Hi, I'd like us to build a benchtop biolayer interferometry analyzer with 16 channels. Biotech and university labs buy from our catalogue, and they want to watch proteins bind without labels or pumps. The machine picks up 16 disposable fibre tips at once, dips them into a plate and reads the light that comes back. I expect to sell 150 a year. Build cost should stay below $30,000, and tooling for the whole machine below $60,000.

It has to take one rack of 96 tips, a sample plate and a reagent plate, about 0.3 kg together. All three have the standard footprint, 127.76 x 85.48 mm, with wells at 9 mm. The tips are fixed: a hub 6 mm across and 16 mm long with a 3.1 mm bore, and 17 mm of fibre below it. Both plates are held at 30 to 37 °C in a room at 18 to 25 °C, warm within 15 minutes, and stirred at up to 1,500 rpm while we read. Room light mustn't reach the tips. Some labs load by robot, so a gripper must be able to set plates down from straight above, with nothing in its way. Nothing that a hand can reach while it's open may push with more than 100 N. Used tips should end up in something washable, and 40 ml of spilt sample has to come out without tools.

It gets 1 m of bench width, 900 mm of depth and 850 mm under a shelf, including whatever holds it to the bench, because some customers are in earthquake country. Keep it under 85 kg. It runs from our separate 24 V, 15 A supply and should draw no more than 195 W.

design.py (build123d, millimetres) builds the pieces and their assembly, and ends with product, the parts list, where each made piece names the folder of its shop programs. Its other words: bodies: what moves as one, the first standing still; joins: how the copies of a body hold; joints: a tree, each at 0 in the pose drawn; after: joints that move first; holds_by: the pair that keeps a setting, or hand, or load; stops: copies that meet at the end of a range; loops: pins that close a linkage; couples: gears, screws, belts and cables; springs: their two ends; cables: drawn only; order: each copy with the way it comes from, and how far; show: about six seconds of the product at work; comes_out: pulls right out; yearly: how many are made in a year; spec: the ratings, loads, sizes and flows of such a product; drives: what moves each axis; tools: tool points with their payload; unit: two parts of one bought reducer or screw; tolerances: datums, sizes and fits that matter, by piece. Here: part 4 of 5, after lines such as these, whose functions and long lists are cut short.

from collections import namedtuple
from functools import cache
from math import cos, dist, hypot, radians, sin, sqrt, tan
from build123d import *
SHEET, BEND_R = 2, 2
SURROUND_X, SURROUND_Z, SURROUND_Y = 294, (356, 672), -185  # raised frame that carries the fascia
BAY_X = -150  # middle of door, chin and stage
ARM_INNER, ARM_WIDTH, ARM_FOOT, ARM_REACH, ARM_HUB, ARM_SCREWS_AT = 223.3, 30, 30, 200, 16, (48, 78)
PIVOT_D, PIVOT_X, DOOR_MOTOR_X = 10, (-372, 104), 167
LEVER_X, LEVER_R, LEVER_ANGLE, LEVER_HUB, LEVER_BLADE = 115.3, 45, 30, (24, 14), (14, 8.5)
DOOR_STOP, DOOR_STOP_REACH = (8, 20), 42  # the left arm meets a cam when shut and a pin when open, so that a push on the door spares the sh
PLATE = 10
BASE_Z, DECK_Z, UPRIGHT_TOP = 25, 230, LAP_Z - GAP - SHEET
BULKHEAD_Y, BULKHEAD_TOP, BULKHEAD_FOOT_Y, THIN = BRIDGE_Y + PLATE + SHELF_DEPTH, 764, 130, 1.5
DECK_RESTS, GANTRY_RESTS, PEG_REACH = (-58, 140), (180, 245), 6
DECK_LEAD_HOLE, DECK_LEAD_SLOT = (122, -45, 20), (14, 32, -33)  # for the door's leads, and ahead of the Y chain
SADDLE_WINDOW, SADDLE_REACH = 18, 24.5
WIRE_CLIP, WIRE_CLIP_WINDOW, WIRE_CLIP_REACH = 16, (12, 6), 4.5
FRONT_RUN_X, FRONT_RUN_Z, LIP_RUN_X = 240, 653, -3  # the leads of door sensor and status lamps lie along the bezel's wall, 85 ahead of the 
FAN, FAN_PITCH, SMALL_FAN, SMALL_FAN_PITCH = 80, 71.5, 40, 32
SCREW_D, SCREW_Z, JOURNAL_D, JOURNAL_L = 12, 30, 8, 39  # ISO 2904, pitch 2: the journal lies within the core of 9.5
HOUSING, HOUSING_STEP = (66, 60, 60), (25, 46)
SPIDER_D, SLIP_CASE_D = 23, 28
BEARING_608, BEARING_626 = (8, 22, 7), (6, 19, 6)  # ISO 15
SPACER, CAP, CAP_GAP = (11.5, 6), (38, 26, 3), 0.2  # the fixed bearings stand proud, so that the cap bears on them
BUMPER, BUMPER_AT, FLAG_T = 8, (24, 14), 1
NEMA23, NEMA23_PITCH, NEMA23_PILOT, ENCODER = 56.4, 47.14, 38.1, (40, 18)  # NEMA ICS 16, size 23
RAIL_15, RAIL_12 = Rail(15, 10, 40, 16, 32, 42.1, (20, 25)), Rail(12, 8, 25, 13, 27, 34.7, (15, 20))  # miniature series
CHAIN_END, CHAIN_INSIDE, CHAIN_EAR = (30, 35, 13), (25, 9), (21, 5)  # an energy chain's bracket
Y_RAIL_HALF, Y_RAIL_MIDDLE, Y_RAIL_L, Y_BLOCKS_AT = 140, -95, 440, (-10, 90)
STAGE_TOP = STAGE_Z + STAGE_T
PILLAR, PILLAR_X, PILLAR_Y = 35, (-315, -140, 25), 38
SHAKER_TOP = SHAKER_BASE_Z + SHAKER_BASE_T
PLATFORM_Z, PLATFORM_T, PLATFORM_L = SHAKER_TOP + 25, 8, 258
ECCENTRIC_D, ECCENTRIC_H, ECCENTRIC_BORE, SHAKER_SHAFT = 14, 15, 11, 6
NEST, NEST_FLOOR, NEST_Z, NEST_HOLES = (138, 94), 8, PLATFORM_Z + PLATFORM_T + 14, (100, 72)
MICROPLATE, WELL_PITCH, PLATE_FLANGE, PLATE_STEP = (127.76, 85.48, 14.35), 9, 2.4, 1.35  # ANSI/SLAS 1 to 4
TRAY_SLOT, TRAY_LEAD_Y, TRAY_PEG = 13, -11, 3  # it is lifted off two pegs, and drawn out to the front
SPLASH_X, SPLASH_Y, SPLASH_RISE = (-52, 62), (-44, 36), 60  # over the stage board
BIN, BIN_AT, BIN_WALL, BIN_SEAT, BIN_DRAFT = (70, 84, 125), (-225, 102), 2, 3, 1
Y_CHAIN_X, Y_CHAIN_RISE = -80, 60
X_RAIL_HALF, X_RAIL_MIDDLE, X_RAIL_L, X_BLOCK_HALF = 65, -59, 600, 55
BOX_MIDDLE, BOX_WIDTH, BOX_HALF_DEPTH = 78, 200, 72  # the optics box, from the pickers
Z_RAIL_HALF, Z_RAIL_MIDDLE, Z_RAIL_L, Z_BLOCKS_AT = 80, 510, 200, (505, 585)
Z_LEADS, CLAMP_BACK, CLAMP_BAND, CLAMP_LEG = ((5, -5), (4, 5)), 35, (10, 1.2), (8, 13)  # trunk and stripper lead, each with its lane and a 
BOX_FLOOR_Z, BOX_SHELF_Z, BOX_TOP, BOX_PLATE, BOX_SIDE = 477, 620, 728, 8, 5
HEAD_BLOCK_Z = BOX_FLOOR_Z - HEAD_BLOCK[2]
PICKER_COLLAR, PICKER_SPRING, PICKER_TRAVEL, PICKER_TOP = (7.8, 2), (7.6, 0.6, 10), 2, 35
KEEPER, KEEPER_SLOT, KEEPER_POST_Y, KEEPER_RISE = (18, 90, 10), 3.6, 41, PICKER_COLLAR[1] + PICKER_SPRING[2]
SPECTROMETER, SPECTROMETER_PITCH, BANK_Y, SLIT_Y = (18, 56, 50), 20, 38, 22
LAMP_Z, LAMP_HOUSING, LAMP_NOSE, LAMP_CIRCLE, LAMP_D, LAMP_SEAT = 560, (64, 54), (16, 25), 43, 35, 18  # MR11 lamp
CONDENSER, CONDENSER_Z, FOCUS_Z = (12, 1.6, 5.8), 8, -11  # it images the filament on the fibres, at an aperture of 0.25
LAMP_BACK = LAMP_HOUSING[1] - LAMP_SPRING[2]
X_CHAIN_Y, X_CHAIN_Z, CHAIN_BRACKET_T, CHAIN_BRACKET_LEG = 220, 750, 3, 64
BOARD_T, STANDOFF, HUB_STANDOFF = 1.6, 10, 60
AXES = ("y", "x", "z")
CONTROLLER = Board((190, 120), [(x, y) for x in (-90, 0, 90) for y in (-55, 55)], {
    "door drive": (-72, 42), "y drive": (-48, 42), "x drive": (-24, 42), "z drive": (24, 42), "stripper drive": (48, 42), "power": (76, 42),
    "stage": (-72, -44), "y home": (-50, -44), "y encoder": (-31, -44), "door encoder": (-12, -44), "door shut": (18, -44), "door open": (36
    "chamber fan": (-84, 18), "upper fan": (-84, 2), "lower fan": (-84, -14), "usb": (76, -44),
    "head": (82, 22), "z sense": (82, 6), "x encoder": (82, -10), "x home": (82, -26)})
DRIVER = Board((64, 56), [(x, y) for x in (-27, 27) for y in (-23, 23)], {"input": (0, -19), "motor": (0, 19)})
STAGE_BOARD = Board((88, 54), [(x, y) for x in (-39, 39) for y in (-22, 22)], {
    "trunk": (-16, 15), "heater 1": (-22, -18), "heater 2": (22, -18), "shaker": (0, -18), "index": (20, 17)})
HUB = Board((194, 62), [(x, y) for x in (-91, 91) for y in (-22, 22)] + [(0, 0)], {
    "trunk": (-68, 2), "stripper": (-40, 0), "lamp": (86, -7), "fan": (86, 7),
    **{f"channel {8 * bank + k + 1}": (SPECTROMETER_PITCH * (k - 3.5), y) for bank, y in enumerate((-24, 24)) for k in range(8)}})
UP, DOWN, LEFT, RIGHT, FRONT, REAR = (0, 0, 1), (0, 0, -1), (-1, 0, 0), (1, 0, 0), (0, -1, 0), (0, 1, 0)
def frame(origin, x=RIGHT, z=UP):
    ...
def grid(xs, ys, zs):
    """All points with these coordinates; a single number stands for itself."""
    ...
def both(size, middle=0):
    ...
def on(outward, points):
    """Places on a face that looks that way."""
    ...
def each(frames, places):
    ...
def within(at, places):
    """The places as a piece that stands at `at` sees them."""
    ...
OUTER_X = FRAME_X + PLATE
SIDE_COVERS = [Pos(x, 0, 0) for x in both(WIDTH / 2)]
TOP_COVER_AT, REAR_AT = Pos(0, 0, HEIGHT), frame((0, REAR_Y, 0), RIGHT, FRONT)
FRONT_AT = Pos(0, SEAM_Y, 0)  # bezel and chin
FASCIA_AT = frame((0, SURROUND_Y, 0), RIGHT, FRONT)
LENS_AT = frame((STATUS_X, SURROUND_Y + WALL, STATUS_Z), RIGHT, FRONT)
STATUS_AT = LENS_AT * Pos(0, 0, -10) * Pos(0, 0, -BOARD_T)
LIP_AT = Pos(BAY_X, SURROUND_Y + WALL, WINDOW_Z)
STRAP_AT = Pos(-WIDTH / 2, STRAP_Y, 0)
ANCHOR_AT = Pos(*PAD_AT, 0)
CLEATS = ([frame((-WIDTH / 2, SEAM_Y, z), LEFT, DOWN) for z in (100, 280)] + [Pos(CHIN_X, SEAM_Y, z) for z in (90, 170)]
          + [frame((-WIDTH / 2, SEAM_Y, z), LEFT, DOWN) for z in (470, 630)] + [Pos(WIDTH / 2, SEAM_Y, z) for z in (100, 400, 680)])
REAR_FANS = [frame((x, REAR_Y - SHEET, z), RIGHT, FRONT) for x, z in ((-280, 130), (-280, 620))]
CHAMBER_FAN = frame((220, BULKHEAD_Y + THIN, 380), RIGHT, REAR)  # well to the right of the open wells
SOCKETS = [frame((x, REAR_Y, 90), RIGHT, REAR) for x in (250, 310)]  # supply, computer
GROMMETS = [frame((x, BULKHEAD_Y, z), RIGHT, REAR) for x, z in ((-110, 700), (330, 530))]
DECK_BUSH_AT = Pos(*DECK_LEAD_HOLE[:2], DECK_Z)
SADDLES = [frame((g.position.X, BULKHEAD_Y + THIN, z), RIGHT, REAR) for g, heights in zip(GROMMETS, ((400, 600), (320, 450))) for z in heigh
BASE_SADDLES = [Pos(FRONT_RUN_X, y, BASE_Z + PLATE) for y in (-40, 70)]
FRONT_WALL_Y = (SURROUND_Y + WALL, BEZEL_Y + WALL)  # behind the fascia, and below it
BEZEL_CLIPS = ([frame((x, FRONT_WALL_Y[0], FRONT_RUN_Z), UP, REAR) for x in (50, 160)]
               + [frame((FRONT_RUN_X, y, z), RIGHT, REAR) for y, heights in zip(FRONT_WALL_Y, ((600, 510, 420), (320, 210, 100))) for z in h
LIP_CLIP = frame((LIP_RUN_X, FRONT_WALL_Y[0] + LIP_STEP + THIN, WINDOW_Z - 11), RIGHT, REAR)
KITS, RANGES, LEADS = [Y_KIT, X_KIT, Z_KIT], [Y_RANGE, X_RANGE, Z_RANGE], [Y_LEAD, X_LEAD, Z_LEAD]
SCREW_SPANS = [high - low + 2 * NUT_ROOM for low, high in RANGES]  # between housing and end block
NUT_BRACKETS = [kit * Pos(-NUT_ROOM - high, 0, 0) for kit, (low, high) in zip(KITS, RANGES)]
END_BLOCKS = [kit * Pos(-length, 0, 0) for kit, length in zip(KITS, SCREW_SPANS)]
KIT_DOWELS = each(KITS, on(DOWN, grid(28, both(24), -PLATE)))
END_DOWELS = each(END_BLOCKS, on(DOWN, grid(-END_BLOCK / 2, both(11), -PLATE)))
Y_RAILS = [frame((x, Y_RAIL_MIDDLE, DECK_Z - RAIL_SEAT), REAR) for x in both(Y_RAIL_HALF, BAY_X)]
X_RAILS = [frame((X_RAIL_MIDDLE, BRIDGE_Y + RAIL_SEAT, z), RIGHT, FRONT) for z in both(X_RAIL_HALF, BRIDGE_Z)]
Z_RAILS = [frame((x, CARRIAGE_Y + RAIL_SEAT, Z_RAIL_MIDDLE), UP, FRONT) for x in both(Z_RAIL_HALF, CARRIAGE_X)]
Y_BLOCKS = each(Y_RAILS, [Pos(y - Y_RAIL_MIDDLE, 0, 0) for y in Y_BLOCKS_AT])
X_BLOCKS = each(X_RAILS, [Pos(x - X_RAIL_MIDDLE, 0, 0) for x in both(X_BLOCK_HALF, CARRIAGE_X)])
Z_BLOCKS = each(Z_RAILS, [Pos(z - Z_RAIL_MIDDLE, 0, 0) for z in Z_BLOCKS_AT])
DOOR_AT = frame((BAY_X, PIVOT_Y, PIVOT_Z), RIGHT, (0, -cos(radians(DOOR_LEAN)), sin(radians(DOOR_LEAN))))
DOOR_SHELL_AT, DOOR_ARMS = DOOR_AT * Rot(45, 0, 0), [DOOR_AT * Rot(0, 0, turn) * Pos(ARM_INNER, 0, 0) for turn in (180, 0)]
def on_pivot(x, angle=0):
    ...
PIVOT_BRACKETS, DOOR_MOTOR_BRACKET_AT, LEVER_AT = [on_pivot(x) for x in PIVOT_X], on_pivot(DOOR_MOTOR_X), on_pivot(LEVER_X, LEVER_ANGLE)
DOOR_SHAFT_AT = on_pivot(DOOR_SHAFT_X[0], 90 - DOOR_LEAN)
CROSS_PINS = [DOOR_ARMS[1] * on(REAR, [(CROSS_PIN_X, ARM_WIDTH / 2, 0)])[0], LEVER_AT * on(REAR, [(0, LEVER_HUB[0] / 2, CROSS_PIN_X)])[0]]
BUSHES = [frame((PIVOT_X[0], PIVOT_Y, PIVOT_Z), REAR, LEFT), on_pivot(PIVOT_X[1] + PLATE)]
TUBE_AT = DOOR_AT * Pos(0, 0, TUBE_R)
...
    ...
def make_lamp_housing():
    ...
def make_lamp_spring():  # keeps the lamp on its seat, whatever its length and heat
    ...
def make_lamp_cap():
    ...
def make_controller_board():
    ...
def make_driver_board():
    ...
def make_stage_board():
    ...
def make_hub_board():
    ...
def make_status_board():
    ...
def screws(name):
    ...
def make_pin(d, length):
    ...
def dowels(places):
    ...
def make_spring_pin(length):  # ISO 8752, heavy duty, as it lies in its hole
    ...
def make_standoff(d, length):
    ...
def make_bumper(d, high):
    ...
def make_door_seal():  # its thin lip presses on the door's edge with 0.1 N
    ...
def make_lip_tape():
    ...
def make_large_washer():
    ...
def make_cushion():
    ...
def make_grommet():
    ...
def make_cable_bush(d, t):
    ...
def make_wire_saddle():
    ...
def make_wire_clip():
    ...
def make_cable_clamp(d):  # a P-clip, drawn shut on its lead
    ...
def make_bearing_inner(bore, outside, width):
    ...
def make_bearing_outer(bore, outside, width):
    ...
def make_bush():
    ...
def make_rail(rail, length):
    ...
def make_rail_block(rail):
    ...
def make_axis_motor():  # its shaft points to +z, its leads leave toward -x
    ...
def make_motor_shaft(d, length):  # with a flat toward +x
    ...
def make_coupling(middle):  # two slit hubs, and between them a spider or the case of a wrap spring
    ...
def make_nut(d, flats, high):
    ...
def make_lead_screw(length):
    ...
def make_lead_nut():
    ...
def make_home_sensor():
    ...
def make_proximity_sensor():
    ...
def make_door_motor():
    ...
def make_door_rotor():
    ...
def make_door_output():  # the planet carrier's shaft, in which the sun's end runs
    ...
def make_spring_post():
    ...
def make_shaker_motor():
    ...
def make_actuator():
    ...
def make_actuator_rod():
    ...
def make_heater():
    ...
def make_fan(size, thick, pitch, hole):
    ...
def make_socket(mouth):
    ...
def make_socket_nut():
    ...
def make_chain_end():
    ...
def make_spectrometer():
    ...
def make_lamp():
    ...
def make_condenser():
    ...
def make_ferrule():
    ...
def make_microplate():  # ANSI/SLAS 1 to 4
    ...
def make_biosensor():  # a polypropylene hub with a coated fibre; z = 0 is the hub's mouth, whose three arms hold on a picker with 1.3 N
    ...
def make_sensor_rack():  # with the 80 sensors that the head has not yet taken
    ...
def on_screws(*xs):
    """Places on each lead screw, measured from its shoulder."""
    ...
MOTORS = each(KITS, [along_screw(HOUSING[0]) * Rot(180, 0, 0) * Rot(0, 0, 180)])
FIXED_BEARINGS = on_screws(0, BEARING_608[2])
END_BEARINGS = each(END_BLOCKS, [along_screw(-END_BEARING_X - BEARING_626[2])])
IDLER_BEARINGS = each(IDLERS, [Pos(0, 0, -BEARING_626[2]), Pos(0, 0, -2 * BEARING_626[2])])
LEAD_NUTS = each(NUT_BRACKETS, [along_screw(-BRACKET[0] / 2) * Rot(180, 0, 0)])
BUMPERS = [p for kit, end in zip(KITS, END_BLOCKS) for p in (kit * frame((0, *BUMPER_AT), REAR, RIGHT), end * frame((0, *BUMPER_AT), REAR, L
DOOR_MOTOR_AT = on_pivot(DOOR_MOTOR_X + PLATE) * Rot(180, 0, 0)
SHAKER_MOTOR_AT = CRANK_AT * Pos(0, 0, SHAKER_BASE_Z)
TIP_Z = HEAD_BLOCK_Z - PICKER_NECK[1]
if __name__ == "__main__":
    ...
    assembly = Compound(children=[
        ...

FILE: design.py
        *dowels(REST_PINS),  # Rest pin
        *dowels(COVER_PEGS),  # Side cover peg
        FRONT_AT * make_bezel(),  # Bezel-1
        FRONT_AT * make_chin(),  # Chin-1
        FASCIA_AT * make_fascia(),  # Fascia-1
        LENS_AT * make_status_lens(),  # Status lens-1
        LIP_AT * make_seal_lip(),  # Seal lip-1
        LIP_AT * make_lip_tape(),  # Lip tape-1
        LIP_AT * make_door_seal(),  # Door seal-1
        *[p * make_cleat() for p in CLEATS],  # Cleat
        SIDE_COVERS[0] * make_left_cover(),  # Left cover-1
        SIDE_COVERS[1] * make_right_cover(),  # Right cover-1
        TOP_COVER_AT * make_top_cover(),  # Top cover-1
        REAR_AT * make_rear_panel(),  # Rear panel-1
        STRAP_AT * make_bench_strap(),  # Bench strap-1

        ANCHOR_AT * make_bench_pad(),  # Bench pad-1
        *[p * make_fan(FAN, 25, FAN_PITCH, 4) for p in (*REAR_FANS, CHAMBER_FAN)],  # Fan
        SOCKETS[0] * make_socket("power"),  # Supply socket-1
        SOCKETS[1] * make_socket("usb"),  # USB socket-1
        SOCKETS[0] * Pos(0, 0, -SHEET) * make_socket_nut(),  # Supply socket nut-1
        SOCKETS[1] * Pos(0, 0, -SHEET) * make_socket_nut(),  # USB socket nut-1
        *[p * make_grommet() for p in GROMMETS],  # Grommet
        DECK_BUSH_AT * make_cable_bush(DECK_LEAD_HOLE[2], PLATE),  # Deck bush-1
        *[p * make_wire_saddle() for p in (*SADDLES, *BASE_SADDLES)],  # Wire saddle
        *[p * make_wire_clip() for p in BEZEL_CLIPS],  # Bezel wire clip
        LIP_CLIP * make_wire_clip(),  # Lip wire clip-1
        CONTROLLER_AT * make_controller_board(),  # Controller board-1
        *[p * make_driver_board() for p in DRIVERS],  # Motor driver board
        STATUS_AT * make_status_board(),  # Status board-1
        *[p * make_standoff(3, STANDOFF) for p in BASE_STANDOFFS],  # Base standoff
        DOOR_SHELL_AT * make_door(),  # Door-1
        DOOR_FLAG_AT * make_door_flag(),  # Door flag-1
        *[p * make_door_arm() for p in DOOR_ARMS],  # Door arm
        TUBE_AT * make_door_tube(),  # Door tube-1
        *[p * make_spring_pin(ARM_WIDTH) for p in TUBE_PINS],  # Tube cross pin
        *[p * make_pivot_bracket() for p in PIVOT_BRACKETS],  # Pivot bracket
        *[p * make_bush() for p in BUSHES],  # Pivot bush
        on_pivot(BAY_X - ARM_INNER - 12.7) * make_pin(PIVOT_D, 24),  # Pivot pin-1
        DOOR_STOPS[1] * Pos(0, 0, -DOOR_STOP[1]) * make_pin(*DOOR_STOP),  # Door stop pin-1
        STOP_CAM_AT * make_stop_cam(),  # Door stop cam-1
        DOOR_STOPS[0] * make_large_washer(),  # Stop cam washer-1
        DOOR_SHAFT_AT * make_door_shaft(),  # Door shaft-1
        CROSS_PINS[0] * make_spring_pin(ARM_WIDTH),  # Arm cross pin-1
        CROSS_PINS[1] * make_spring_pin(LEVER_HUB[0]),  # Lever cross pin-1
        LEVER_AT * make_door_lever(),  # Door lever-1
        SLIP_COUPLING_AT * make_coupling(SLIP_CASE_D),  # Slip coupling-1
        DOOR_MOTOR_BRACKET_AT * make_door_motor_bracket(),  # Door motor bracket-1
        DOOR_MOTOR_AT * make_door_motor(),  # Door gearmotor-1
        DOOR_MOTOR_AT * make_door_rotor(),  # Door gearmotor rotor-1
        DOOR_MOTOR_AT * make_door_output(),  # Door gearmotor shaft-1
        *[p * make_spring_post() for p in SPRING_POSTS],  # Spring post
        frame(SPRING_ENDS[0], RIGHT, DOOR_SPRING_WAY) * make_door_spring(),  # Door spring-1
        *[p * make_proximity_sensor() for p in DOOR_SENSORS],  # Door sensor
        *[DOOR_SENSORS[0] * p * make_nut(3, 5.5, 2.4) for p in on(DOWN, grid(both(8), 0, -THIN))],  # Door sensor nut
        *[p * make_drive_housing() for p in KITS],  # Drive housing
        *[p * make_axis_motor() for p in MOTORS],  # Axis motor
        *[p * make_motor_shaft(JOURNAL_D, 21) for p in MOTORS],  # Axis motor shaft
        *[p * make_coupling(SPIDER_D) for p in COUPLINGS],  # Coupling
        *[p * make_bearing_outer(*BEARING_608) for p in FIXED_BEARINGS],  # Fixed bearing outer ring
        *[p * make_bearing_inner(*BEARING_608) for p in FIXED_BEARINGS],  # Fixed bearing inner ring
        *[p * make_bearing_cap() for p in on_screws(-CAP[2])],  # Bearing cap
        *[p * make_bearing_spacer() for p in on_screws(2 * BEARING_608[2])],  # Bearing spacer
        *[p * make_nut(JOURNAL_D, 13, 4) for p in on_screws(2 * BEARING_608[2] + SPACER[1])],  # Lock nut, thread lock
        on_screws(0)[0] * make_lead_screw(SCREW_SPANS[0]),  # Y lead screw-1
        on_screws(0)[1] * make_lead_screw(SCREW_SPANS[1]),  # X lead screw-1
        on_screws(0)[2] * make_lead_screw(SCREW_SPANS[2]),  # Z lead screw-1
        LEAD_NUTS[0] * make_lead_nut(),  # Y lead nut-1
        LEAD_NUTS[1] * make_lead_nut(),  # X lead nut-1
        LEAD_NUTS[2] * make_lead_nut(),  # Z lead nut-1
        *[p * make_nut_bracket() for p in NUT_BRACKETS[:2]],  # Nut bracket
        NUT_BRACKETS[2] * make_z_nut_bracket(),  # Z nut bracket-1
        *[p * make_home_flag() for p in NUT_BRACKETS],  # Home flag
        *[p * Pos(9, 0, HOUSING_STEP[1]) * make_home_sensor() for p in KITS],  # Home sensor
        *[p * make_end_block() for p in END_BLOCKS],  # End block
        *[p * make_bearing_outer(*BEARING_626) for p in END_BEARINGS],  # End bearing outer ring
        *[p * make_bearing_inner(*BEARING_626) for p in END_BEARINGS],  # End bearing inner ring
        *[p * make_bumper(BUMPER, BUMPER) for p in BUMPERS],  # Bumper
        *dowels(KIT_DOWELS),  # Housing dowel
        *dowels(END_DOWELS),  # End block dowel
        *[p * make_rail(RAIL_15, Y_RAIL_L) for p in Y_RAILS],  # Y rail
        *[p * make_rail(RAIL_15, X_RAIL_L) for p in X_RAILS],  # X rail
        *[p * make_rail(RAIL_12, Z_RAIL_L) for p in Z_RAILS],  # Z rail
        *[p * make_rail_block(RAIL_15) for p in Y_BLOCKS],  # Y rail block
        *[p * make_rail_block(RAIL_15) for p in X_BLOCKS],  # X rail block
        *[p * make_rail_block(RAIL_12) for p in Z_BLOCKS],  # Z rail block
        *[p * make_chain_end() for p in Y_CHAIN],  # Y chain end
        *[p * make_chain_end() for p in X_CHAIN],  # X chain end
        *[p * make_chain_end() for p in Z_CHAIN_ENDS],  # Z chain end
        *[p * make_cable_clamp(Z_LEADS[0][0]) for p in CLAMPS[0]],  # Trunk clamp
        *[p * make_cable_clamp(Z_LEADS[1][0]) for p in CLAMPS[1]],  # Stripper lead clamp
        STAGE_AT * make_stage_plate(),  # Stage plate-1
        *[p * make_standoff(4, PILLAR) for p in PILLARS],  # Pillar
        *[p * make_standoff(3, Y_CHAIN_RISE) for p in CHAIN_STANDOFFS],  # Chain standoff
        *[p * make_standoff(3, STANDOFF) for p in STAGE_STANDOFFS],  # Stage standoff
        STAGE_BOARD_AT * make_stage_board(),  # Stage board-1
        *[p * make_standoff(3, SPLASH_RISE) for p in SPLASH_STANDOFFS],  # Splash cover standoff
        SPLASH_AT * make_splash_cover(),  # Splash cover-1
        SHAKER_BASE_AT * make_shaker_base(),  # Shaker base-1
        SHAKER_MOTOR_AT * make_shaker_motor(),  # Shaker motor-1
        SHAKER_MOTOR_AT * make_motor_shaft(SHAKER_SHAFT, 26),  # Shaker motor shaft-1
        WEIGHT_AT * make_counterweight(),  # Counterweight-1
        ECCENTRIC_AT * make_eccentric(),  # Eccentric-1
        PLATFORM_AT * make_bearing_inner(*BEARING_608),  # Shaker bearing inner ring-1
        PLATFORM_AT * make_bearing_outer(*BEARING_608),  # Shaker bearing outer ring-1
        PLATFORM_AT * make_shaker_platform(),  # Shaker platform-1
        *[p * make_idler_housing() for p in IDLER_HOUSINGS],  # Idler housing
        *[p * make_idler_crank() for p in IDLERS],  # Idler crank
        *[p * make_bearing_outer(*BEARING_626) for p in IDLER_BEARINGS],  # Idler bearing outer ring
        *[p * make_bearing_inner(*BEARING_626) for p in IDLER_BEARINGS],  # Idler bearing inner ring
        *[p * make_bearing_outer(*BEARING_626) for p in IDLER_PINS],  # Pin bearing outer ring
        *[p * make_bearing_inner(*BEARING_626) for p in IDLER_PINS],  # Pin bearing inner ring
        *[p * make_cushion() for p in IDLER_PINS],  # Bearing cushion
        INDEX_AT * make_proximity_sensor(),  # Index sensor-1
        *[p * make_nest() for p in NESTS],  # Nest
        *[p * make_plate_clip() for p in CLIPS],  # Plate clip
        *[p * make_standoff(4, PILLAR) for p in TRAY_POSTS],  # Tray post
        TRAY_AT * make_drip_tray(),  # Drip tray-1
        *[p * make_heater() for p in HEATERS],  # Foil heater
        *[p * Pos(0, 0, SHAKER_TOP - NEST_Z) * make_rack_spacer() for p in each(NESTS[:1], NEST_FEET)],  # Rack spacer
        *[p * Pos(0, 0, PLATFORM_Z + PLATFORM_T - NEST_Z) * make_nest_spacer() for p in each(NESTS[1:], NEST_FEET)],  # Nest spacer
        Pos(*BIN_AT, STAGE_TOP - BIN_SEAT) * make_waste_bin(),  # Waste bin-1
        *[p * Pos(0, 0, NEST_FLOOR) * make_microplate() for p in NESTS],  # Microplate
        NESTS[0] * Pos(0, 0, NEST_FLOOR + MICROPLATE[2]) * make_sensor_rack(),  # Sensor rack-1
        CARRIAGE_AT * make_x_carriage(),  # X carriage-1
        CHAIN_BRACKET_AT * make_chain_bracket(),  # Chain bracket-1
        CARRIAGE_CLIP * make_wire_clip(),  # Carriage wire clip-1
        Z_CHAIN_BRACKET_AT * make_z_chain_bracket(),  # Z chain bracket-1
        Z_PLATE_AT * make_z_plate(),  # Z plate-1
        BOX_SIDES[0] * make_box_left_side(),  # Optics box left side-1
        BOX_SIDES[1] * make_box_right_side(),  # Optics box right side-1
        *[p * make_cable_bush(BUSH_HOLE, BOX_SIDE) for p in BOX_BUSHES],  # Cable bush
        *[p * make_wire_clip() for p in BOX_CLIPS],  # Box wire clip
        BOX_FLOOR_AT * make_box_floor(),  # Optics box floor-1
        BOX_SHELF_AT * make_spectrometer_shelf(),  # Spectrometer shelf-1
        BOX_COVER_AT * make_box_cover(),  # Optics box cover-1
        BOX_BACK_AT * make_box_back(),  # Optics box back-1
        *[p * make_spectrometer() for p in SPECTROMETERS],  # Spectrometer
        *[p * make_standoff(3, HUB_STANDOFF) for p in HUB_STANDOFFS],  # Hub standoff
        HUB_AT * make_hub_board(),  # Optics hub board-1
        LAMP_AT * make_lamp_housing(),  # Lamp housing-1
        LAMP_AT * make_lamp(),  # Lamp-1
        LAMP_AT * Pos(0, 0, LAMP_BACK) * make_lamp_spring(),  # Lamp spring-1
        LAMP_AT * Pos(0, 0, LAMP_HOUSING[1]) * make_lamp_cap(),  # Lamp cap-1
        LAMP_AT * Pos(0, 0, CONDENSER_Z) * make_condenser(),  # Condenser lens-1
        LAMP_AT * make_ferrule(),  # Fibre bundle ferrule-1
        BOX_FAN_AT * make_fan(SMALL_FAN, 10, SMALL_FAN_PITCH, 3.4),  # Optics fan-1
        HEAD_BLOCK_AT * make_head_block(),  # Head block-1
        *dowels(HEAD_DOWELS),  # Head dowel
        *[p * make_picker() for p in PICKERS],  # Picker
        *[p * make_picker_spring() for p in PICKER_SPRINGS],  # Picker spring
        *[p * make_standoff(3, KEEPER_RISE) for p in KEEPER_POSTS],  # Keeper post
        KEEPER_AT * make_picker_keeper(),  # Picker keeper-1
        STRIPPER_AT * make_stripper_plate(),  # Stripper plate-1
        *[p * make_stripper_guide() for p in STRIPPER_RODS],  # Stripper guide
        *[p * make_stripper_rod() for p in STRIPPER_RODS],  # Stripper rod
        *[p * make_stripper_spring() for p in SPRING_SEATS],  # Stripper spring
        ACTUATOR_AT * Rot(180, 0, 0) * make_actuator(),  # Stripper actuator-1
        ACTUATOR_AT * Rot(180, 0, 0) * make_actuator_rod(),  # Stripper actuator rod-1
        *[p * Pos(0, 0, TIP_Z - HEAD_BLOCK_Z) * make_biosensor() for p in PICKERS],  # Biosensor
        *screws("Foot screw"),  # Foot screw
        *screws("Outrigger screw"),  # Outrigger screw
        *screws("Base screw"),  # Base screw
        *screws("Deck screw"),  # Deck screw
        *screws("Bridge screw"),  # Bridge screw
        *screws("Shelf end screw"),  # Shelf end screw
        *screws("Shelf screw"),  # Shelf screw
        *screws("Post foot screw"),  # Post foot screw
        *screws("Post head screw"),  # Post head screw
        *screws("Cleat screw"),  # Cleat screw
        *screws("Liner screw"),  # Liner screw
        *screws("Bulkhead foot screw"),  # Bulkhead foot screw
        *screws("Bulkhead screw"),  # Bulkhead screw
        *screws("Top rail screw"),  # Top rail screw
        *screws("Top cover peg"),  # Top cover peg
        *screws("Top cover screw"),  # Top cover screw
        *screws("Side cover top screw"),  # Side cover top screw
        *screws("Rear panel screw"),  # Rear panel screw
        *screws("Rear fan screw"),  # Rear fan screw
        *screws("Chamber fan screw"),  # Chamber fan screw
        *screws("Strap screw"),  # Strap screw
        *screws("Anchor screw"),  # Anchor screw
        *screws("Base board screw"),  # Base board screw
        *screws("Status board screw"),  # Status board screw
        *screws("Housing screw"),  # Housing screw
        *screws("End block screw"),  # End block screw
        *screws("Motor screw"),  # Motor screw
        *screws("Bearing cap screw"),  # Bearing cap screw
        *screws("Home sensor screw"),  # Home sensor screw
        *screws("Lead nut screw"),  # Lead nut screw
        *screws("Flag screw"),  # Flag screw
        *screws("Coupling screw"),  # Coupling screw
        *screws("Y bracket screw"),  # Y bracket screw
        *screws("X bracket screw"),  # X bracket screw
        *screws("Z bracket screw"),  # Z bracket screw
        *screws("Y rail screw"),  # Y rail screw
        *screws("X rail screw"),  # X rail screw
        *screws("Z rail screw"),  # Z rail screw
        *screws("Y block screw"),  # Y block screw
        *screws("X block screw"),  # X block screw
        *screws("Z block screw"),  # Z block screw
        *screws("Chain end screw"),  # Chain end screw
        *screws("Chain bracket screw"),  # Chain bracket screw
        *screws("Z chain bracket screw"),  # Z chain bracket screw
        *screws("Cable clamp screw"),  # Cable clamp screw
        *screws("Door bracket screw"),  # Door bracket screw
        *screws("Door motor screw"),  # Door motor screw
        *screws("Slip coupling screw"),  # Slip coupling screw
        *screws("Stop cam screw"),  # Stop cam screw
        *screws("Door sensor screw"),  # Door sensor screw
        *screws("Door arm screw"),  # Door arm screw
        *screws("Pillar screw, thread lock"),  # Pillar screw, thread lock
        *screws("Shaker motor screw, thread lock"),  # Shaker motor screw, thread lock
        *screws("Idler screw, thread lock"),  # Idler screw, thread lock
        *screws("Index sensor screw"),  # Index sensor screw
        *screws("Crank set screw, thread lock"),  # Crank set screw, thread lock
        *screws("Rack nest screw, thread lock"),  # Rack nest screw, thread lock
        *screws("Plate nest screw, thread lock"),  # Plate nest screw, thread lock
        *screws("Clip screw, thread lock"),  # Clip screw, thread lock
        *screws("Tray peg, thread lock"),  # Tray peg, thread lock
        *screws("Splash cover screw"),  # Splash cover screw
        *screws("Box hanger screw"),  # Box hanger screw
        *screws("Box side screw"),  # Box side screw
        *screws("Box cover screw"),  # Box cover screw
        *screws("Box back screw"),  # Box back screw
        *screws("Head block screw"),  # Head block screw
        *screws("Keeper screw, thread lock"),  # Keeper screw, thread lock
        *screws("Stripper screw, thread lock"),  # Stripper screw, thread lock
        *screws("Actuator screw"),  # Actuator screw
        *screws("Spectrometer screw"),  # Spectrometer screw
        *screws("Hub screw"),  # Hub screw
        *screws("Lamp housing screw"),  # Lamp housing screw
        *screws("Lamp cap screw"),  # Lamp cap screw
        *screws("Ferrule set screw"),  # Ferrule set screw
        *screws("Box fan screw"),  # Box fan screw
    ])


# ================================================================ The product
COPIES = {
    "Foot": 2, "Outrigger": 2, "Front foot": 2, "Upright": 2, "Shelf": 2, "Top rail": 2, "Liner": 2, "Cleat": len(CLEATS), "Motor driver board": len(DRIVERS),
    "Base dowel": 4, "Deck dowel": 4, "Bridge dowel": 4, "Housing dowel": 6, "End block dowel": 6, "Head dowel": 2,
    "Rest pin": len(REST_PINS), "Side cover peg": len(COVER_PEGS), "Tray post": len(TRAY_POSTS), "Keeper post": 2, **{f"{axis} chain end": 2 for axis in "XYZ"},
    "Base standoff": len(BASE_STANDOFFS), "Stage standoff": 4, "Hub standoff": len(HUB_STANDOFFS), "Chain standoff": 2, "Pillar": len(PILLARS),
    "Door arm": 2, "Pivot bracket": 2, "Pivot bush": 2, "Door sensor": 2, "Door sensor nut": 2, "Tube cross pin": 2, "Bumper": 6, "Splash cover standoff": 4,
    "Wire saddle": len(SADDLES + BASE_SADDLES), "Bezel wire clip": len(BEZEL_CLIPS), "Box wire clip": 2, "Cable bush": 2, "Trunk clamp": 2, "Stripper lead clamp": 2,
    **dict.fromkeys(("Drive housing", "Axis motor", "Axis motor shaft", "Bearing cap", "Bearing spacer", "Lock nut, thread lock", "Home flag", "Home sensor",
                     "End block", "End bearing outer ring", "End bearing inner ring"), 3),
    "Fixed bearing outer ring": 6, "Fixed bearing inner ring": 6,
    **{f"{axis} rail": 2 for axis in "XYZ"}, **{f"{axis} rail block": 4 for axis in "XYZ"},
    **dict.fromkeys(("Idler housing", "Idler crank", "Pin bearing outer ring", "Pin bearing inner ring", "Bearing cushion"), 3),
    "Idler bearing outer ring": 6, "Idler bearing inner ring": 6, "Foil heater": 2, "Rack spacer": 4, "Nest spacer": 8,
    "Coupling": 3, "Nest": 3, "Plate clip": len(CLIPS), "Microplate": 3, "Spring post": 2,
    "Spectrometer": 16, "Picker": 16, "Picker spring": 16, "Biosensor": 16, "Stripper guide": 2, "Stripper rod": 2, "Stripper spring": 2,
    **{name: len(s.places) for name, s in SCREWS.items()}}


def every(*names):
    return [f"{name}-{k + 1}" for name in names for k in range(COPIES.get(name, 1))]


def share(k, parts, *names):
    """The k-th of so many equal shares of these pieces' copies."""
    return [c for name in names for c in every(name)[k * COPIES[name] // parts:(k + 1) * COPIES[name] // parts]]


def of_kit(k, *names):
    return share(k, 3, *names)


LEAD_SCREWS, NUTS = [f"{a} lead screw-1" for a in "YXZ"], [f"{a} lead nut-1" for a in "YXZ"]
BRACKETS = ["Nut bracket-1", "Nut bracket-2", "Z nut bracket-1"]


def kit_rotor(k):
    return [LEAD_SCREWS[k], *of_kit(k, "Coupling", "Coupling screw", "Axis motor shaft", "Fixed bearing inner ring", "Bearing spacer", "Lock nut, thread lock", "End bearing inner ring")]


def kit_slider(k):
    return [NUTS[k], BRACKETS[k], *of_kit(k, "Home flag", "Lead nut screw", "Flag screw")]


def kit_stator(k):
    return of_kit(k, "Drive housing", "Axis motor", "Fixed bearing outer ring", "Bearing cap", "Home sensor", "End block", "End bearing outer ring", "Bumper",
                  "Housing dowel", "End block dowel", "Housing screw", "End block screw", "Motor screw", "Bearing cap screw", "Home sensor screw")


SENSORS = [f"sensor {k + 1}" for k in range(len(PICKERS))]  # each sticks on its picker until the stripper pushes it off
PLUNGERS = [f"picker {k + 1}" for k in range(len(PICKERS))]
Z_CHAIN_SETS = [share(k, 2, "Z chain end", "Trunk clamp", "Stripper lead clamp") for k in (0, 1)]  # on the carriage, on the head
NEST_SET = ("Nest", "Plate clip", "Clip screw, thread lock", "Microplate")
BODIES = {
    "frame": ["Base-1"],
    "door": ["Spring post-1"] + every(
        "Door", "Door flag", "Door arm", "Door arm screw", "Door tube", "Tube cross pin", "Pivot pin", "Door shaft", "Door lever", "Arm cross pin", "Lever cross pin",
        "Slip coupling", "Slip coupling screw", "Door gearmotor shaft"),
    "door rotor": every("Door gearmotor rotor"),
    "y screw": kit_rotor(0), "x screw": kit_rotor(1), "z screw": kit_rotor(2),
    "stage": kit_slider(0) + share(0, 3, *NEST_SET) + share(1, 6, "Chain end screw") + ["Y chain end-2"] + every(
        "Stage plate", "Y rail block", "Y block screw", "Y bracket screw", "Pillar", "Pillar screw, thread lock", "Chain standoff", "Stage standoff", "Stage board",
        "Splash cover standoff", "Splash cover", "Splash cover screw",
        "Shaker base", "Shaker motor", "Shaker motor screw, thread lock", "Idler housing", "Idler bearing outer ring", "Idler screw, thread lock", "Index sensor", "Index sensor screw", "Rack spacer",
        "Rack nest screw, thread lock", "Tray post", "Drip tray", "Tray peg, thread lock", "Waste bin", "Sensor rack"),
    "shaker crank": every("Shaker motor shaft", "Counterweight", "Eccentric", "Shaker bearing inner ring", "Crank set screw, thread lock"),
    **{f"idler {k + 1}": share(k, 3, "Idler crank", "Idler bearing inner ring", "Pin bearing inner ring") for k in range(3)},
    "shaker platform": share(1, 3, *NEST_SET) + share(2, 3, *NEST_SET) + every(
        "Shaker platform", "Shaker bearing outer ring", "Pin bearing outer ring", "Bearing cushion", "Foil heater", "Nest spacer", "Plate nest screw, thread lock"),
    "x carriage": kit_slider(1) + kit_stator(2) + share(3, 6, "Chain end screw") + share(4, 6, "Chain end screw") + ["X chain end-2"] + Z_CHAIN_SETS[0]
    + share(0, 2, "Cable clamp screw") + every(
        "X carriage", "X rail block", "X block screw", "X bracket screw", "Z rail", "Z rail screw", "Chain bracket", "Chain bracket screw", "Carriage wire clip"),
    "head": kit_slider(2) + Z_CHAIN_SETS[1] + share(5, 6, "Chain end screw") + share(1, 2, "Cable clamp screw") + every(
        "Z chain bracket", "Z chain bracket screw", "Box wire clip",
        "Z plate", "Z rail block", "Z block screw", "Z bracket screw", "Optics box left side", "Optics box right side", "Optics box floor", "Spectrometer shelf",
        "Optics box cover", "Optics box back", "Box hanger screw", "Box side screw", "Box cover screw", "Box back screw", "Spectrometer", "Spectrometer screw",
        "Hub standoff", "Optics hub board", "Hub screw", "Lamp housing", "Lamp", "Lamp cap", "Fibre bundle ferrule", "Lamp housing screw", "Lamp cap screw",
        "Ferrule set screw", "Optics fan", "Box fan screw", "Head block", "Head block screw", "Head dowel", "Picker spring", "Picker keeper", "Keeper post",
        "Keeper screw, thread lock", "Stripper actuator", "Actuator screw", "Stripper guide", "Stripper spring", "Lamp spring", "Condenser lens", "Cable bush"),
    "stripper": every("Stripper plate", "Stripper rod", "Stripper actuator rod", "Stripper screw, thread lock"),
    **{name: [copy] for name, copy in zip(PLUNGERS + SENSORS, every("Picker", "Biosensor"))},
}


def xyz(place):
    return [round(v, 3) for v in (place.position if isinstance(place, Location) else place)]


def way(at, direction):
    """A direction of the frame `at`, as the product sees it."""
    return xyz((at * Pos(direction)).position - at.position)


def put(copies, source, travel):
    return {"put": [copies] if isinstance(copies, str) else copies, "from": list(source), "travel": travel}


def first(*copies):
    return {"put": list(copies)}


def group(name, *steps):
    return {"group": name, "steps": [s for step in steps for s in (step if isinstance(step, list) else [step])]}

def drive_in(name, k=0, parts=1):
    """Steps that drive these screws, or one share of them, each along its own axis."""
    s, steps = SCREWS[name], {}
    for copy, place in zip(every(name), s.places):
        if copy in share(k, parts, name):
            steps.setdefault(tuple(way(place, UP)), []).append(copy)
    return [put(copies, source, s.length + 12) for source, copies in steps.items()]


def from_both_sides(name, travel=30):
    return [put(share(0, 2, name), LEFT, travel), put(share(1, 2, name), RIGHT, travel)]


def kit_steps(k):
    axis, (motor_end, far_end, top) = AXES[k], (way(KITS[k], d) for d in (RIGHT, LEFT, UP))
    outer, inner = of_kit(k, "Fixed bearing outer ring"), of_kit(k, "Fixed bearing inner ring")
    bumpers = of_kit(k, "Bumper")
    return [
        group(f"{axis} housing", first(*of_kit(k, "Drive housing")), put([outer[1], inner[1]], far_end, 25), put([outer[0], inner[0]], far_end, 25),
              put(of_kit(k, "Bearing cap"), far_end, 10), drive_in("Bearing cap screw", k, 3), put(bumpers[0], far_end, 10),
              put(of_kit(k, "Home sensor"), top, 20), drive_in("Home sensor screw", k, 3)),
        group(f"{axis} end", first(*of_kit(k, "End block")), put(bumpers[1], motor_end, 10)),
        group(f"{axis} drive", first(LEAD_SCREWS[k], NUTS[k]), put(BRACKETS[k], motor_end, RANGES[k][1] + 90),
              put(of_kit(k, "Home flag"), top, 10), drive_in("Flag screw", k, 3), put(f"@{axis} housing", motor_end, 60),
              put(of_kit(k, "Bearing spacer"), motor_end, 60), put(of_kit(k, "Lock nut, thread lock"), motor_end, 60), put(f"Coupling-{k + 1}", motor_end, 50),
              put(of_kit(k, "Axis motor", "Axis motor shaft"), motor_end, 30), drive_in("Motor screw", k, 3), drive_in("Coupling screw", k, 3),
              put(of_kit(k, "End bearing outer ring", "End bearing inner ring"), far_end, 15), put(f"@{axis} end", far_end, 25))]


def mount_kit(k):
    """The drive goes onto its plate, is pinned, and is screwed from the other side."""
    return [put(f"@{AXES[k]} drive", way(KITS[k], UP), 60), put(of_kit(k, "Housing dowel", "End block dowel"), way(KITS[k], DOWN), 30),
            *drive_in("Housing screw", k, 3), *drive_in("End block screw", k, 3)]


def fix_nut(k):
    """The nut has found its place on the mounted axis; its screws come in beside the lead screw."""
    sides = [1 if p.position.Y > 0 else -1 for p in within(KITS[k], SCREWS["Lead nut screw"].places[3 * k:3 * k + 3])]
    return [{"put": [copy], "path": [way(KITS[k], move) for move in ((-22, 0, 0), (0, 20 * side, 0), (0, 0, 120))]} for copy, side in zip(of_kit(k, "Lead nut screw"), sides)]


def mount_rails(axis, outward):
    return [put(every(f"{axis} rail"), outward, 20), *drive_in(f"{axis} rail screw")]


def thread_blocks(axis, end, travel):
    blocks = every(f"{axis} rail block")
    return [put(blocks[1::2], end, travel), put(blocks[::2], end, travel)]


def nest_steps(k):
    heater = [put(f"Foil heater-{k}", DOWN, 10)] if k else []
    front, left = share(k, 3, "Plate clip")
    return group(f"nest {k + 1}", first(f"Nest-{k + 1}"), heater, put(front, FRONT, 15), put(left, LEFT, 15), drive_in("Clip screw, thread lock", k, 3))


def idler_steps(k):
    """Each bearing is pressed onto the crank by its inner ring; the crank then slides into its housing."""
    upper, lower = zip(share(k, 3, "Idler bearing outer ring"), share(k, 3, "Idler bearing inner ring"))
    return [group(f"crank {k + 1}", first(f"Idler crank-{k + 1}"), put(list(upper), DOWN, 20), put(list(lower), DOWN, 20),
                  put(share(k, 3, "Pin bearing outer ring", "Pin bearing inner ring"), UP, 12)),
            group(f"idler {k + 1}", first(f"Idler housing-{k + 1}"), put(f"@crank {k + 1}", UP, 20))]


def upright_steps(side):
    inward = (RIGHT, LEFT)[side]
    return group(f"upright {side + 1}", first(f"Upright-{side + 1}"), put(share(side, 2, "Rest pin"), inward, 25), put(share(side, 2, "Side cover peg"), DOWN, 25))


def lowered(name, travel):
    """Down onto its rest pins, while the right upright is drawn 1 out along its dowels."""
    return {**put(name, UP, travel), "aside": dict.fromkeys(["Upright-2", *share(1, 2, "Rest pin", "Side cover peg", "Base dowel")], RIGHT)}


def hooked(cover, side):
    """Its lower flange is lifted onto the pegs, and its top is swung in."""
    return {"put": [cover], "turn": {"at": [side * (OUTER_X + 4), 0, BASE_Z], "axis": REAR, "angle": side * 1.5}, "path": [[0, 0, -PEG_REACH - 2], [side * 40, 0, 0]]}


DOOR_OUT = way(DOOR_AT, UP)
ORDER = [step for part in [
    *[kit_steps(k) for k in range(3)], [nest_steps(k) for k in range(3)], *[idler_steps(k) for k in range(3)], [upright_steps(side) for side in (0, 1)],
    group("eccentric", first("Eccentric-1"), put(every("Shaker bearing outer ring", "Shaker bearing inner ring"), UP, 12)),
    group("platform", first("Shaker platform-1"), put(every("Bearing cushion"), DOWN, 12)),
    group("shaker", first("Shaker base-1"), put(every("Shaker motor", "Shaker motor shaft"), DOWN, 35), drive_in("Shaker motor screw, thread lock"),
          put("Counterweight-1", UP, 30), drive_in("Crank set screw, thread lock", 0, 2), put("@eccentric", UP, 20), drive_in("Crank set screw, thread lock", 1, 2),
          put("Index sensor-1", UP, 10), drive_in("Index sensor screw"), [put(f"@idler {k}", UP, 10) for k in (1, 2, 3)],
          put("@platform", UP, 20), drive_in("Idler screw, thread lock")),
    group("door frame", first("Door tube-1"), put("Door arm-1", LEFT, 20), put("Door arm-2", RIGHT, 20),
          [put(copy, way(pin, UP), 35) for copy, pin in zip(every("Tube cross pin"), TUBE_PINS)]),
    group("door", first("Door-1"), put("@door frame", way(DOOR_AT, DOWN), 290), drive_in("Door arm screw"), put("Door flag-1", DOWN, 20)),
    group("left pivot", first("Pivot bracket-1"), put("Pivot bush-1", LEFT, 15), put("Door stop cam-1", LEFT, 15), put("Stop cam washer-1", RIGHT, 10), drive_in("Stop cam screw")),
    group("right pivot", first("Pivot bracket-2"), put("Pivot bush-2", RIGHT, 15), put("Door sensor-2", RIGHT, 10), drive_in("Door sensor screw", 1, 2)),
    group("door drive", first("Door motor bracket-1"), put(every("Door gearmotor", "Door gearmotor rotor", "Door gearmotor shaft"), RIGHT, 35), drive_in("Door motor screw")),
    group("deck", first("Deck-1"), put("Deck bush-1", UP, 15), mount_rails("Y", UP), thread_blocks("Y", FRONT, 460),
          mount_kit(0), put("Y chain end-1", UP, 10), drive_in("Chain end screw", 0, 6),
          put("Stage plate-1", UP, 20), drive_in("Y block screw"), drive_in("Y bracket screw"), fix_nut(0),
          put(every("Pillar", "Chain standoff", "Stage standoff"), UP, 15), put("Stage board-1", UP, 10), put(every("Splash cover standoff"), UP, 15),
          put("Y chain end-2", UP, 10), drive_in("Chain end screw", 1, 6), put("@shaker", UP, 60), drive_in("Pillar screw, thread lock"),
          put("Splash cover-1", UP, 10), drive_in("Splash cover screw"), put(every("Tray post"), UP, 15), drive_in("Tray peg, thread lock"), put(every("Rack spacer", "Nest spacer"), UP, 50),
          [put(f"@nest {k}", UP, 20) for k in (1, 2, 3)], drive_in("Rack nest screw, thread lock"), drive_in("Plate nest screw, thread lock"),
          {"put": ["Drip tray-1"], "path": [[0, 0, TRAY_PEG + 0.3], [0, -110, 0], [0, 0, 80]]}, put("Waste bin-1", UP, 130), put(every("Microplate"), UP, 20), put("Sensor rack-1", UP, 25),
          put("@left pivot", UP, 170), put("@right pivot", UP, 20), drive_in("Door bracket screw", 0, 3), drive_in("Door bracket screw", 1, 3),
          put("@door", DOOR_OUT, 400), put("Pivot pin-1", LEFT, 35), put("Door shaft-1", RIGHT, 60), put("Arm cross pin-1", way(CROSS_PINS[0], UP), 35),
          put("Door stop pin-1", RIGHT, 22), put("Door lever-1", RIGHT, 40), put("Lever cross pin-1", way(CROSS_PINS[1], UP), 30),
          put("Spring post-1", RIGHT, 15), put("Spring post-2", UP, 15),
          put("Slip coupling-1", RIGHT, 20), put("@door drive", RIGHT, 40), drive_in("Door bracket screw", 2, 3), drive_in("Slip coupling screw"),
          put("Door spring-1", RIGHT, 30)),
    # Pickers and ferrule come on their fibre bundle, with the springs threaded on. Its free ends go up through the floor's slot ahead of the head block,
    # and are plugged into the lamp and the spectrometers from inside the box.
    group("read head", first("Head block-1"), put(every("Stripper guide", "Keeper post"), UP, 20), put(every("Picker"), UP, 30), put(every("Picker spring"), UP, 25),
          put("Picker keeper-1", UP, 15), drive_in("Keeper screw, thread lock"), put(every("Stripper spring"), UP, 10), put(every("Stripper rod"), UP, 80)),
    group("lamp", first("Lamp housing-1"), put("Condenser lens-1", RIGHT, 55), put("Lamp-1", RIGHT, 45), put("Lamp spring-1", RIGHT, 15), put("Lamp cap-1", RIGHT, 20),
          drive_in("Lamp cap screw")),
    group("box right side", first("Optics box right side-1"), put("@lamp", RIGHT, 35), drive_in("Lamp housing screw"), put("Optics fan-1", RIGHT, 10), drive_in("Box fan screw"),
          put(every("Cable bush"), RIGHT, 12)),
    group("box back", first("Optics box back-1"), put(every("Box wire clip"), FRONT, 10)),
    group("z chain", first("Z chain bracket-1"), put(Z_CHAIN_SETS[1], REAR, 15), drive_in("Chain end screw", 5, 6), drive_in("Cable clamp screw", 1, 2)),
    group("spectrometers", first("Spectrometer shelf-1"), put(every("Hub standoff"), UP, 15), put(every("Spectrometer"), UP, 70), drive_in("Spectrometer screw"),
          put("Optics hub board-1", UP, 10), drive_in("Hub screw")),
    group("optics box", first("Optics box floor-1"), put(every("Stripper actuator", "Stripper actuator rod"), UP, 30), drive_in("Actuator screw"),
          put("@read head", DOWN, 80), put(every("Head dowel"), UP, 30), drive_in("Head block screw"), put("Stripper plate-1", DOWN, 15), drive_in("Stripper screw, thread lock"),
          put(every("Biosensor"), DOWN, 10),
          put("Optics box left side-1", LEFT, 10), put("@spectrometers", UP, 130), put("@box right side", RIGHT, 40), drive_in("Box side screw"),
          put("Fibre bundle ferrule-1", LEFT, 20), drive_in("Ferrule set screw"),
          put("@box back", REAR, 80), drive_in("Box back screw"), put("Optics box cover-1", FRONT, 160), drive_in("Box cover screw")),
    group("carriage", first("X carriage-1"), mount_rails("Z", FRONT), mount_kit(2), put("Chain bracket-1", REAR, 10), drive_in("Chain bracket screw"),
          put("X chain end-2", UP, 10), drive_in("Chain end screw", 3, 6), put("Carriage wire clip-1", UP, 10)),
    group("gantry", first("Bridge-1"), mount_rails("X", FRONT), thread_blocks("X", LEFT, 400), mount_kit(1), put(every("Shelf"), REAR, 90), drive_in("Shelf screw"),
          put("X chain end-1", UP, 10), drive_in("Chain end screw", 2, 6), put("@carriage", FRONT, 100), drive_in("X block screw"), drive_in("X bracket screw"),
          fix_nut(1), thread_blocks("Z", DOWN, 220), put("Z plate-1", DOWN, 300), drive_in("Z block screw"), drive_in("Z bracket screw"), fix_nut(2)),
    group("bulkhead", first("Bulkhead-1"), put(["Grommet-1", "Grommet-2"], REAR, 10), put("Fan-3", REAR, 10), drive_in("Chamber fan screw"),
          put(every("Wire saddle")[:len(SADDLES)], REAR, 10)),
    group("seal", first("Seal lip-1"), put("Door seal-1", FRONT, 15), put("Door sensor-1", FRONT, 10), drive_in("Door sensor screw", 0, 2),
          put(every("Door sensor nut", "Lip wire clip"), REAR, 10), put("Lip tape-1", FRONT, 10)),
    group("chin", first("Chin-1"), put(every("Cleat")[:2], RIGHT, 20), put(every("Cleat")[2:4], LEFT, 20)),
    group("bezel", first("Bezel-1"), put("Fascia-1", FRONT, 10), put("Status lens-1", REAR, 120), put("Status board-1", REAR, 120), drive_in("Status board screw"),
          put("@seal", REAR, 120), put(every("Bezel wire clip"), REAR, 120), put(every("Cleat")[4:6], RIGHT, 20), put(every("Cleat")[6:], LEFT, 20)),
    group("rear panel", first("Rear panel-1"), put(["Fan-1", "Fan-2"], FRONT, 10), drive_in("Rear fan screw"), put(every("Supply socket", "USB socket"), REAR, 25),
          put(every("Supply socket nut", "USB socket nut"), FRONT, 25)),
    group("bench anchor", first("Bench pad-1"), put("Bench strap-1", way(STRAP_AT, RIGHT), 50), drive_in("Strap screw")),
    first("Base-1"), put(every("Foot", "Outrigger"), DOWN, 10), drive_in("Foot screw"), drive_in("Outrigger screw"), put(every("Front foot"), DOWN, 10),
    put("@bench anchor", DOWN, 10), drive_in("Anchor screw"),
    put("Post-1", UP, 10), drive_in("Post foot screw"),
    put(every("Base standoff"), UP, 15), put(every("Controller board", "Motor driver board"), UP, 10), drive_in("Base board screw"), put(every("Wire saddle")[len(SADDLES):], UP, 10),
    put("@upright 1", LEFT, 30), put("@upright 2", RIGHT, 30), from_both_sides("Base dowel"), drive_in("Base screw", 0, 2),
    lowered("@deck", 620), lowered("@gantry", 400), drive_in("Base screw", 1, 2), from_both_sides("Deck dowel"), from_both_sides("Bridge dowel"),
    drive_in("Deck screw"), drive_in("Post head screw"), drive_in("Bridge screw"), drive_in("Shelf end screw"),
    {"put": ["@optics box"], "path": [[0, -60, 0], [0, 0, 350]]}, drive_in("Box hanger screw"),
    put(Z_CHAIN_SETS[0], FRONT, 15), drive_in("Chain end screw", 4, 6), drive_in("Cable clamp screw", 0, 2), put("@z chain", RIGHT, 20), drive_in("Z chain bracket screw"),
    put("@bulkhead", REAR, 300), drive_in("Bulkhead screw"), drive_in("Bulkhead foot screw"), from_both_sides("Liner"), drive_in("Liner screw"),
    put(every("Top rail"), UP, 40), drive_in("Top rail screw"), drive_in("Top cover peg"),
    put("@chin", FRONT, 400), put(every("Cleat screw")[:2], LEFT, 28), put(every("Cleat screw")[2:4], RIGHT, 28),
    {"put": ["@bezel"], "path": [[0, 0, 26], [0, -16, 0], [0, 0, 142], [0, -380, 0]]}, put(every("Cleat screw")[4:6], LEFT, 28), put(every("Cleat screw")[6:], RIGHT, 28),
    put("@rear panel", REAR, 40), drive_in("Rear panel screw"), hooked("Left cover-1", -1), hooked("Right cover-1", 1), drive_in("Side cover top screw"),
    {"put": ["Top cover-1"], "path": [[0, 10, 0], [0, 0, 50]]}, drive_in("Top cover screw"),
] for step in (part if isinstance(part, list) else [part])]

# ---------------------------------------------------------------- Wiring and fibres
BEND_RATIO = 3.3  # radius over diameter
HARNESS_Y = BULKHEAD_Y + THIN + SADDLE_REACH


def lead(d, *route, finish="black rubber"):
    """A cable along corner points, with each corner rounded. A body's name holds for the points after it; a number is the next corner's radius."""
    corners, body, radius = [], "frame", BEND_RATIO * d
    for stop in route:
        if isinstance(stop, str):
            body = stop
        elif isinstance(stop, (int, float)):
            radius = stop
        else:
            corners.append((body, stop.position if isinstance(stop, Location) else Vector(stop), radius))
            radius = BEND_RATIO * d
    ways = [(b[1] - a[1]).normalized() for a, b in zip(corners, corners[1:])]
    through = [(*corners[0][:2], ways[0])]
    for (body, p, radius), a, b in zip(corners[1:], ways, ways[1:]):
        back = radius * tan(radians(a.get_angle(b) / 2))
        through += [(body, p - a * back, a), (body, p + b * back, b)] if back > 0.01 else [(body, p, a)]
    through.append((*corners[-1][:2], ways[-1]))
    return {"d": d, "finish": finish, "through": [[body, xyz(p), xyz(direction)] for body, p, direction in through]}


def twin(*route):
    """A red and a black wire, side by side along one route."""
    wires = [lead(1.4, *route, finish=finish) for finish in ("red rubber", "black rubber")]
    for wire, side in zip(wires, (-0.6, 0.6)):
        for stop in wire["through"]:
            shift, heading = Vector(side, side, side), Vector(stop[2])
            stop[1] = xyz(Vector(stop[1]) + shift - heading * shift.dot(heading))
    return wires


def port(at, board, name, z=BOARD_T):
    return (at * Pos(*board.ports[name], z)).position


def rising(p, z):
    """From a socket straight up, or down, to that height."""
    return [p, (p.X, p.Y, z)]


def control(name, z):
    return rising(port(CONTROLLER_AT, CONTROLLER, name), z)


def phases(k, z):
    return rising(port(DRIVERS[k], DRIVER, "motor"), z)


def on_stage(name, z):
    return ["stage", *rising(port(STAGE_BOARD_AT, STAGE_BOARD, name), z)]


def on_hub(name, z):
    return ["head", *rising(port(HUB_AT, HUB, name), z)]


def arriving(at, point, outward, run):
    """The last straight run to a lead's root on a bought part."""
    return [at * Pos(Vector(point) + Vector(outward) * run), at * Pos(point)]


def to_motor(k, run):
    return arriving(MOTORS[k], (-NEMA23 / 2 - 4, 0, -48), LEFT, run)


def to_encoder(k, run):
    return arriving(MOTORS[k], (-ENCODER[0] / 2 - 4, 0, -65.5), LEFT, run)


def to_home(k, run):
    return arriving(KITS[k], (9, 7, HOUSING_STEP[1] + 9.5), REAR, run)


def through_deck(dx, dy, below, above):
    x, y, d = DECK_LEAD_HOLE
    return [(x + dx, y + dy, below), (x + dx, y + dy, above)]


def in_chain(end, x, lane):
    return end * Pos(x, lane, CHAIN_END[2] / 2)


def round_chain(ends, carrier, lane):
    """The loop of an energy chain, so far beside its middle."""
    crest, radius = in_chain(ends[0], CHAIN_REACH[carrier], lane), within(ends[0], ends)[1].position.Z / 2
    return [radius - 1, crest, carrier, radius - 1, crest * Pos(0, 0, 2 * radius)]


def chain_links(ends, carrier, fixed="frame"):
    wall = (CHAIN_END[1] - CHAIN_INSIDE[0]) / 2
    return [lead(wall, fixed, in_chain(ends[0], CHAIN_END[0] / 2, lane), *round_chain(ends, carrier, lane), in_chain(ends[1], CHAIN_END[0] / 2, lane), finish="black plastic")
            for lane in both((CHAIN_END[1] - wall) / 2)]


def in_clip(clip, lane=0, along=0):
    return (clip * Pos(lane, along, WIRE_CLIP_REACH)).position


def up_bezel(lane):
    """Forward through the base's saddles, and up the bezel's wall through its clips, to behind the fascia."""
    x, z, (upper, lower) = FRONT_RUN_X + lane, BASE_Z + PLATE + SADDLE_REACH, (y + WIRE_CLIP_REACH for y in FRONT_WALL_Y)
    return [(x, 110, z), (x, lower, z), (x, lower, SURROUND_Z[0] + 12), (x, upper, SURROUND_Z[0] + 40)]


def to_shut_sensor():
    """On along the bezel above the door, down the back of the seal lip, and round its edge to the sensor."""
    wall, lip, (beside, root) = in_clip(BEZEL_CLIPS[0]), in_clip(LIP_CLIP), (p.position for p in arriving(DOOR_SENSORS[0], (-13, 0, 2.75), LEFT, 12))
    return [(FRONT_RUN_X + 2, wall.Y, wall.Z), (lip.X, wall.Y, wall.Z), lip + (0, 0, 22), lip - (0, 0, 24), (beside.X, beside.Y, lip.Z - 24), beside, root]


def through_x_chain(z, dx, dz, lane, run):
    """From that height up through the saddles and the grommet, along a lane of the chain, and so far on beyond its moving end."""
    g, y = GROMMETS[0].position + Vector(dx, 0, dz), HARNESS_Y + dz
    return [(g.X, y, z), (g.X, y, g.Z), (g.X, X_CHAIN_Y + lane, g.Z), in_chain(X_CHAIN[0], -CHAIN_END[0] / 2 - 5, lane),
            *round_chain(X_CHAIN, "x carriage", lane), in_chain(X_CHAIN[1], -CHAIN_END[0] / 2 - run, lane)]


def to_hub(k, turn):
    """From where it turns off the X chain: through the carriage's clip, round the Z chain from clamp to clamp, and into the optics box."""
    (d, lane), side = Z_LEADS[k], (-2.5, 2.5)[k]
    clip, plug, z = in_clip(CARRIAGE_CLIP, side), port(HUB_AT, HUB, "trunk") + (side, 0, 0), BOX_LEAD_Z[1] + side
    fixed, moving = ((clamp * Pos(0, 0, d / 2 + CLAMP_BAND[1])).position for clamp in CLAMPS[k])
    return [(X_CHAIN[1].position.X - CHAIN_END[0] / 2 - turn, clip.Y, clip.Z), (fixed.X, clip.Y, clip.Z), fixed + (0, 0, 40), fixed - (0, 0, 8),
            in_chain(Z_CHAIN[0], 0, lane), *round_chain(Z_CHAIN, "head", lane), in_chain(Z_CHAIN[1], 0, lane), moving - (0, 0, 8), (moving.X, moving.Y, z),
            (BOX_X[1] - 5, BOX_LEAD_Y[1], z), in_clip(BOX_CLIPS[1], side) + (18, 0, 0), (plug.X, BOX_HALF_DEPTH - WIRE_CLIP_REACH, z), *rising(plug, z)[::-1]]


def fibres(k):
    """The two legs of a channel, from the picker to its spectrometer and to the lamp."""
    top, slit = PICKERS[k] * Pos(0, 0, PICKER_TOP), SPECTROMETERS[k % 8 // 4 * 8 + k // 8 * 4 + k % 4] * Pos(0, SLIT_Y - BANK_Y, -BOX_PLATE - 8)
    place = (1.6 * (k % 8 // 2 - 1.5), 1.6 * (1.5 - k // 8 * 2 - k % 2), -LAMP_NOSE[1] - 12)
    legs = [(top * Pos(-0.8, 0, 0), slit, UP), (top * Pos(0.8, 0, 0), LAMP_AT * Pos(place), RIGHT)]
    return [{"d": 1.5, "finish": "orange plastic", "through": [[PLUNGERS[k], xyz(a), UP], [PLUNGERS[k], xyz(a * Pos(0, 0, 20)), UP], ["head", xyz(b), heading]]} for a, b, heading in legs]


CHAIN_REACH = {"x carriage": 132, "stage": 206, "head": 101}  # from a chain's fixed end to the crest of its loop
SIGNAL = "grey rubber"
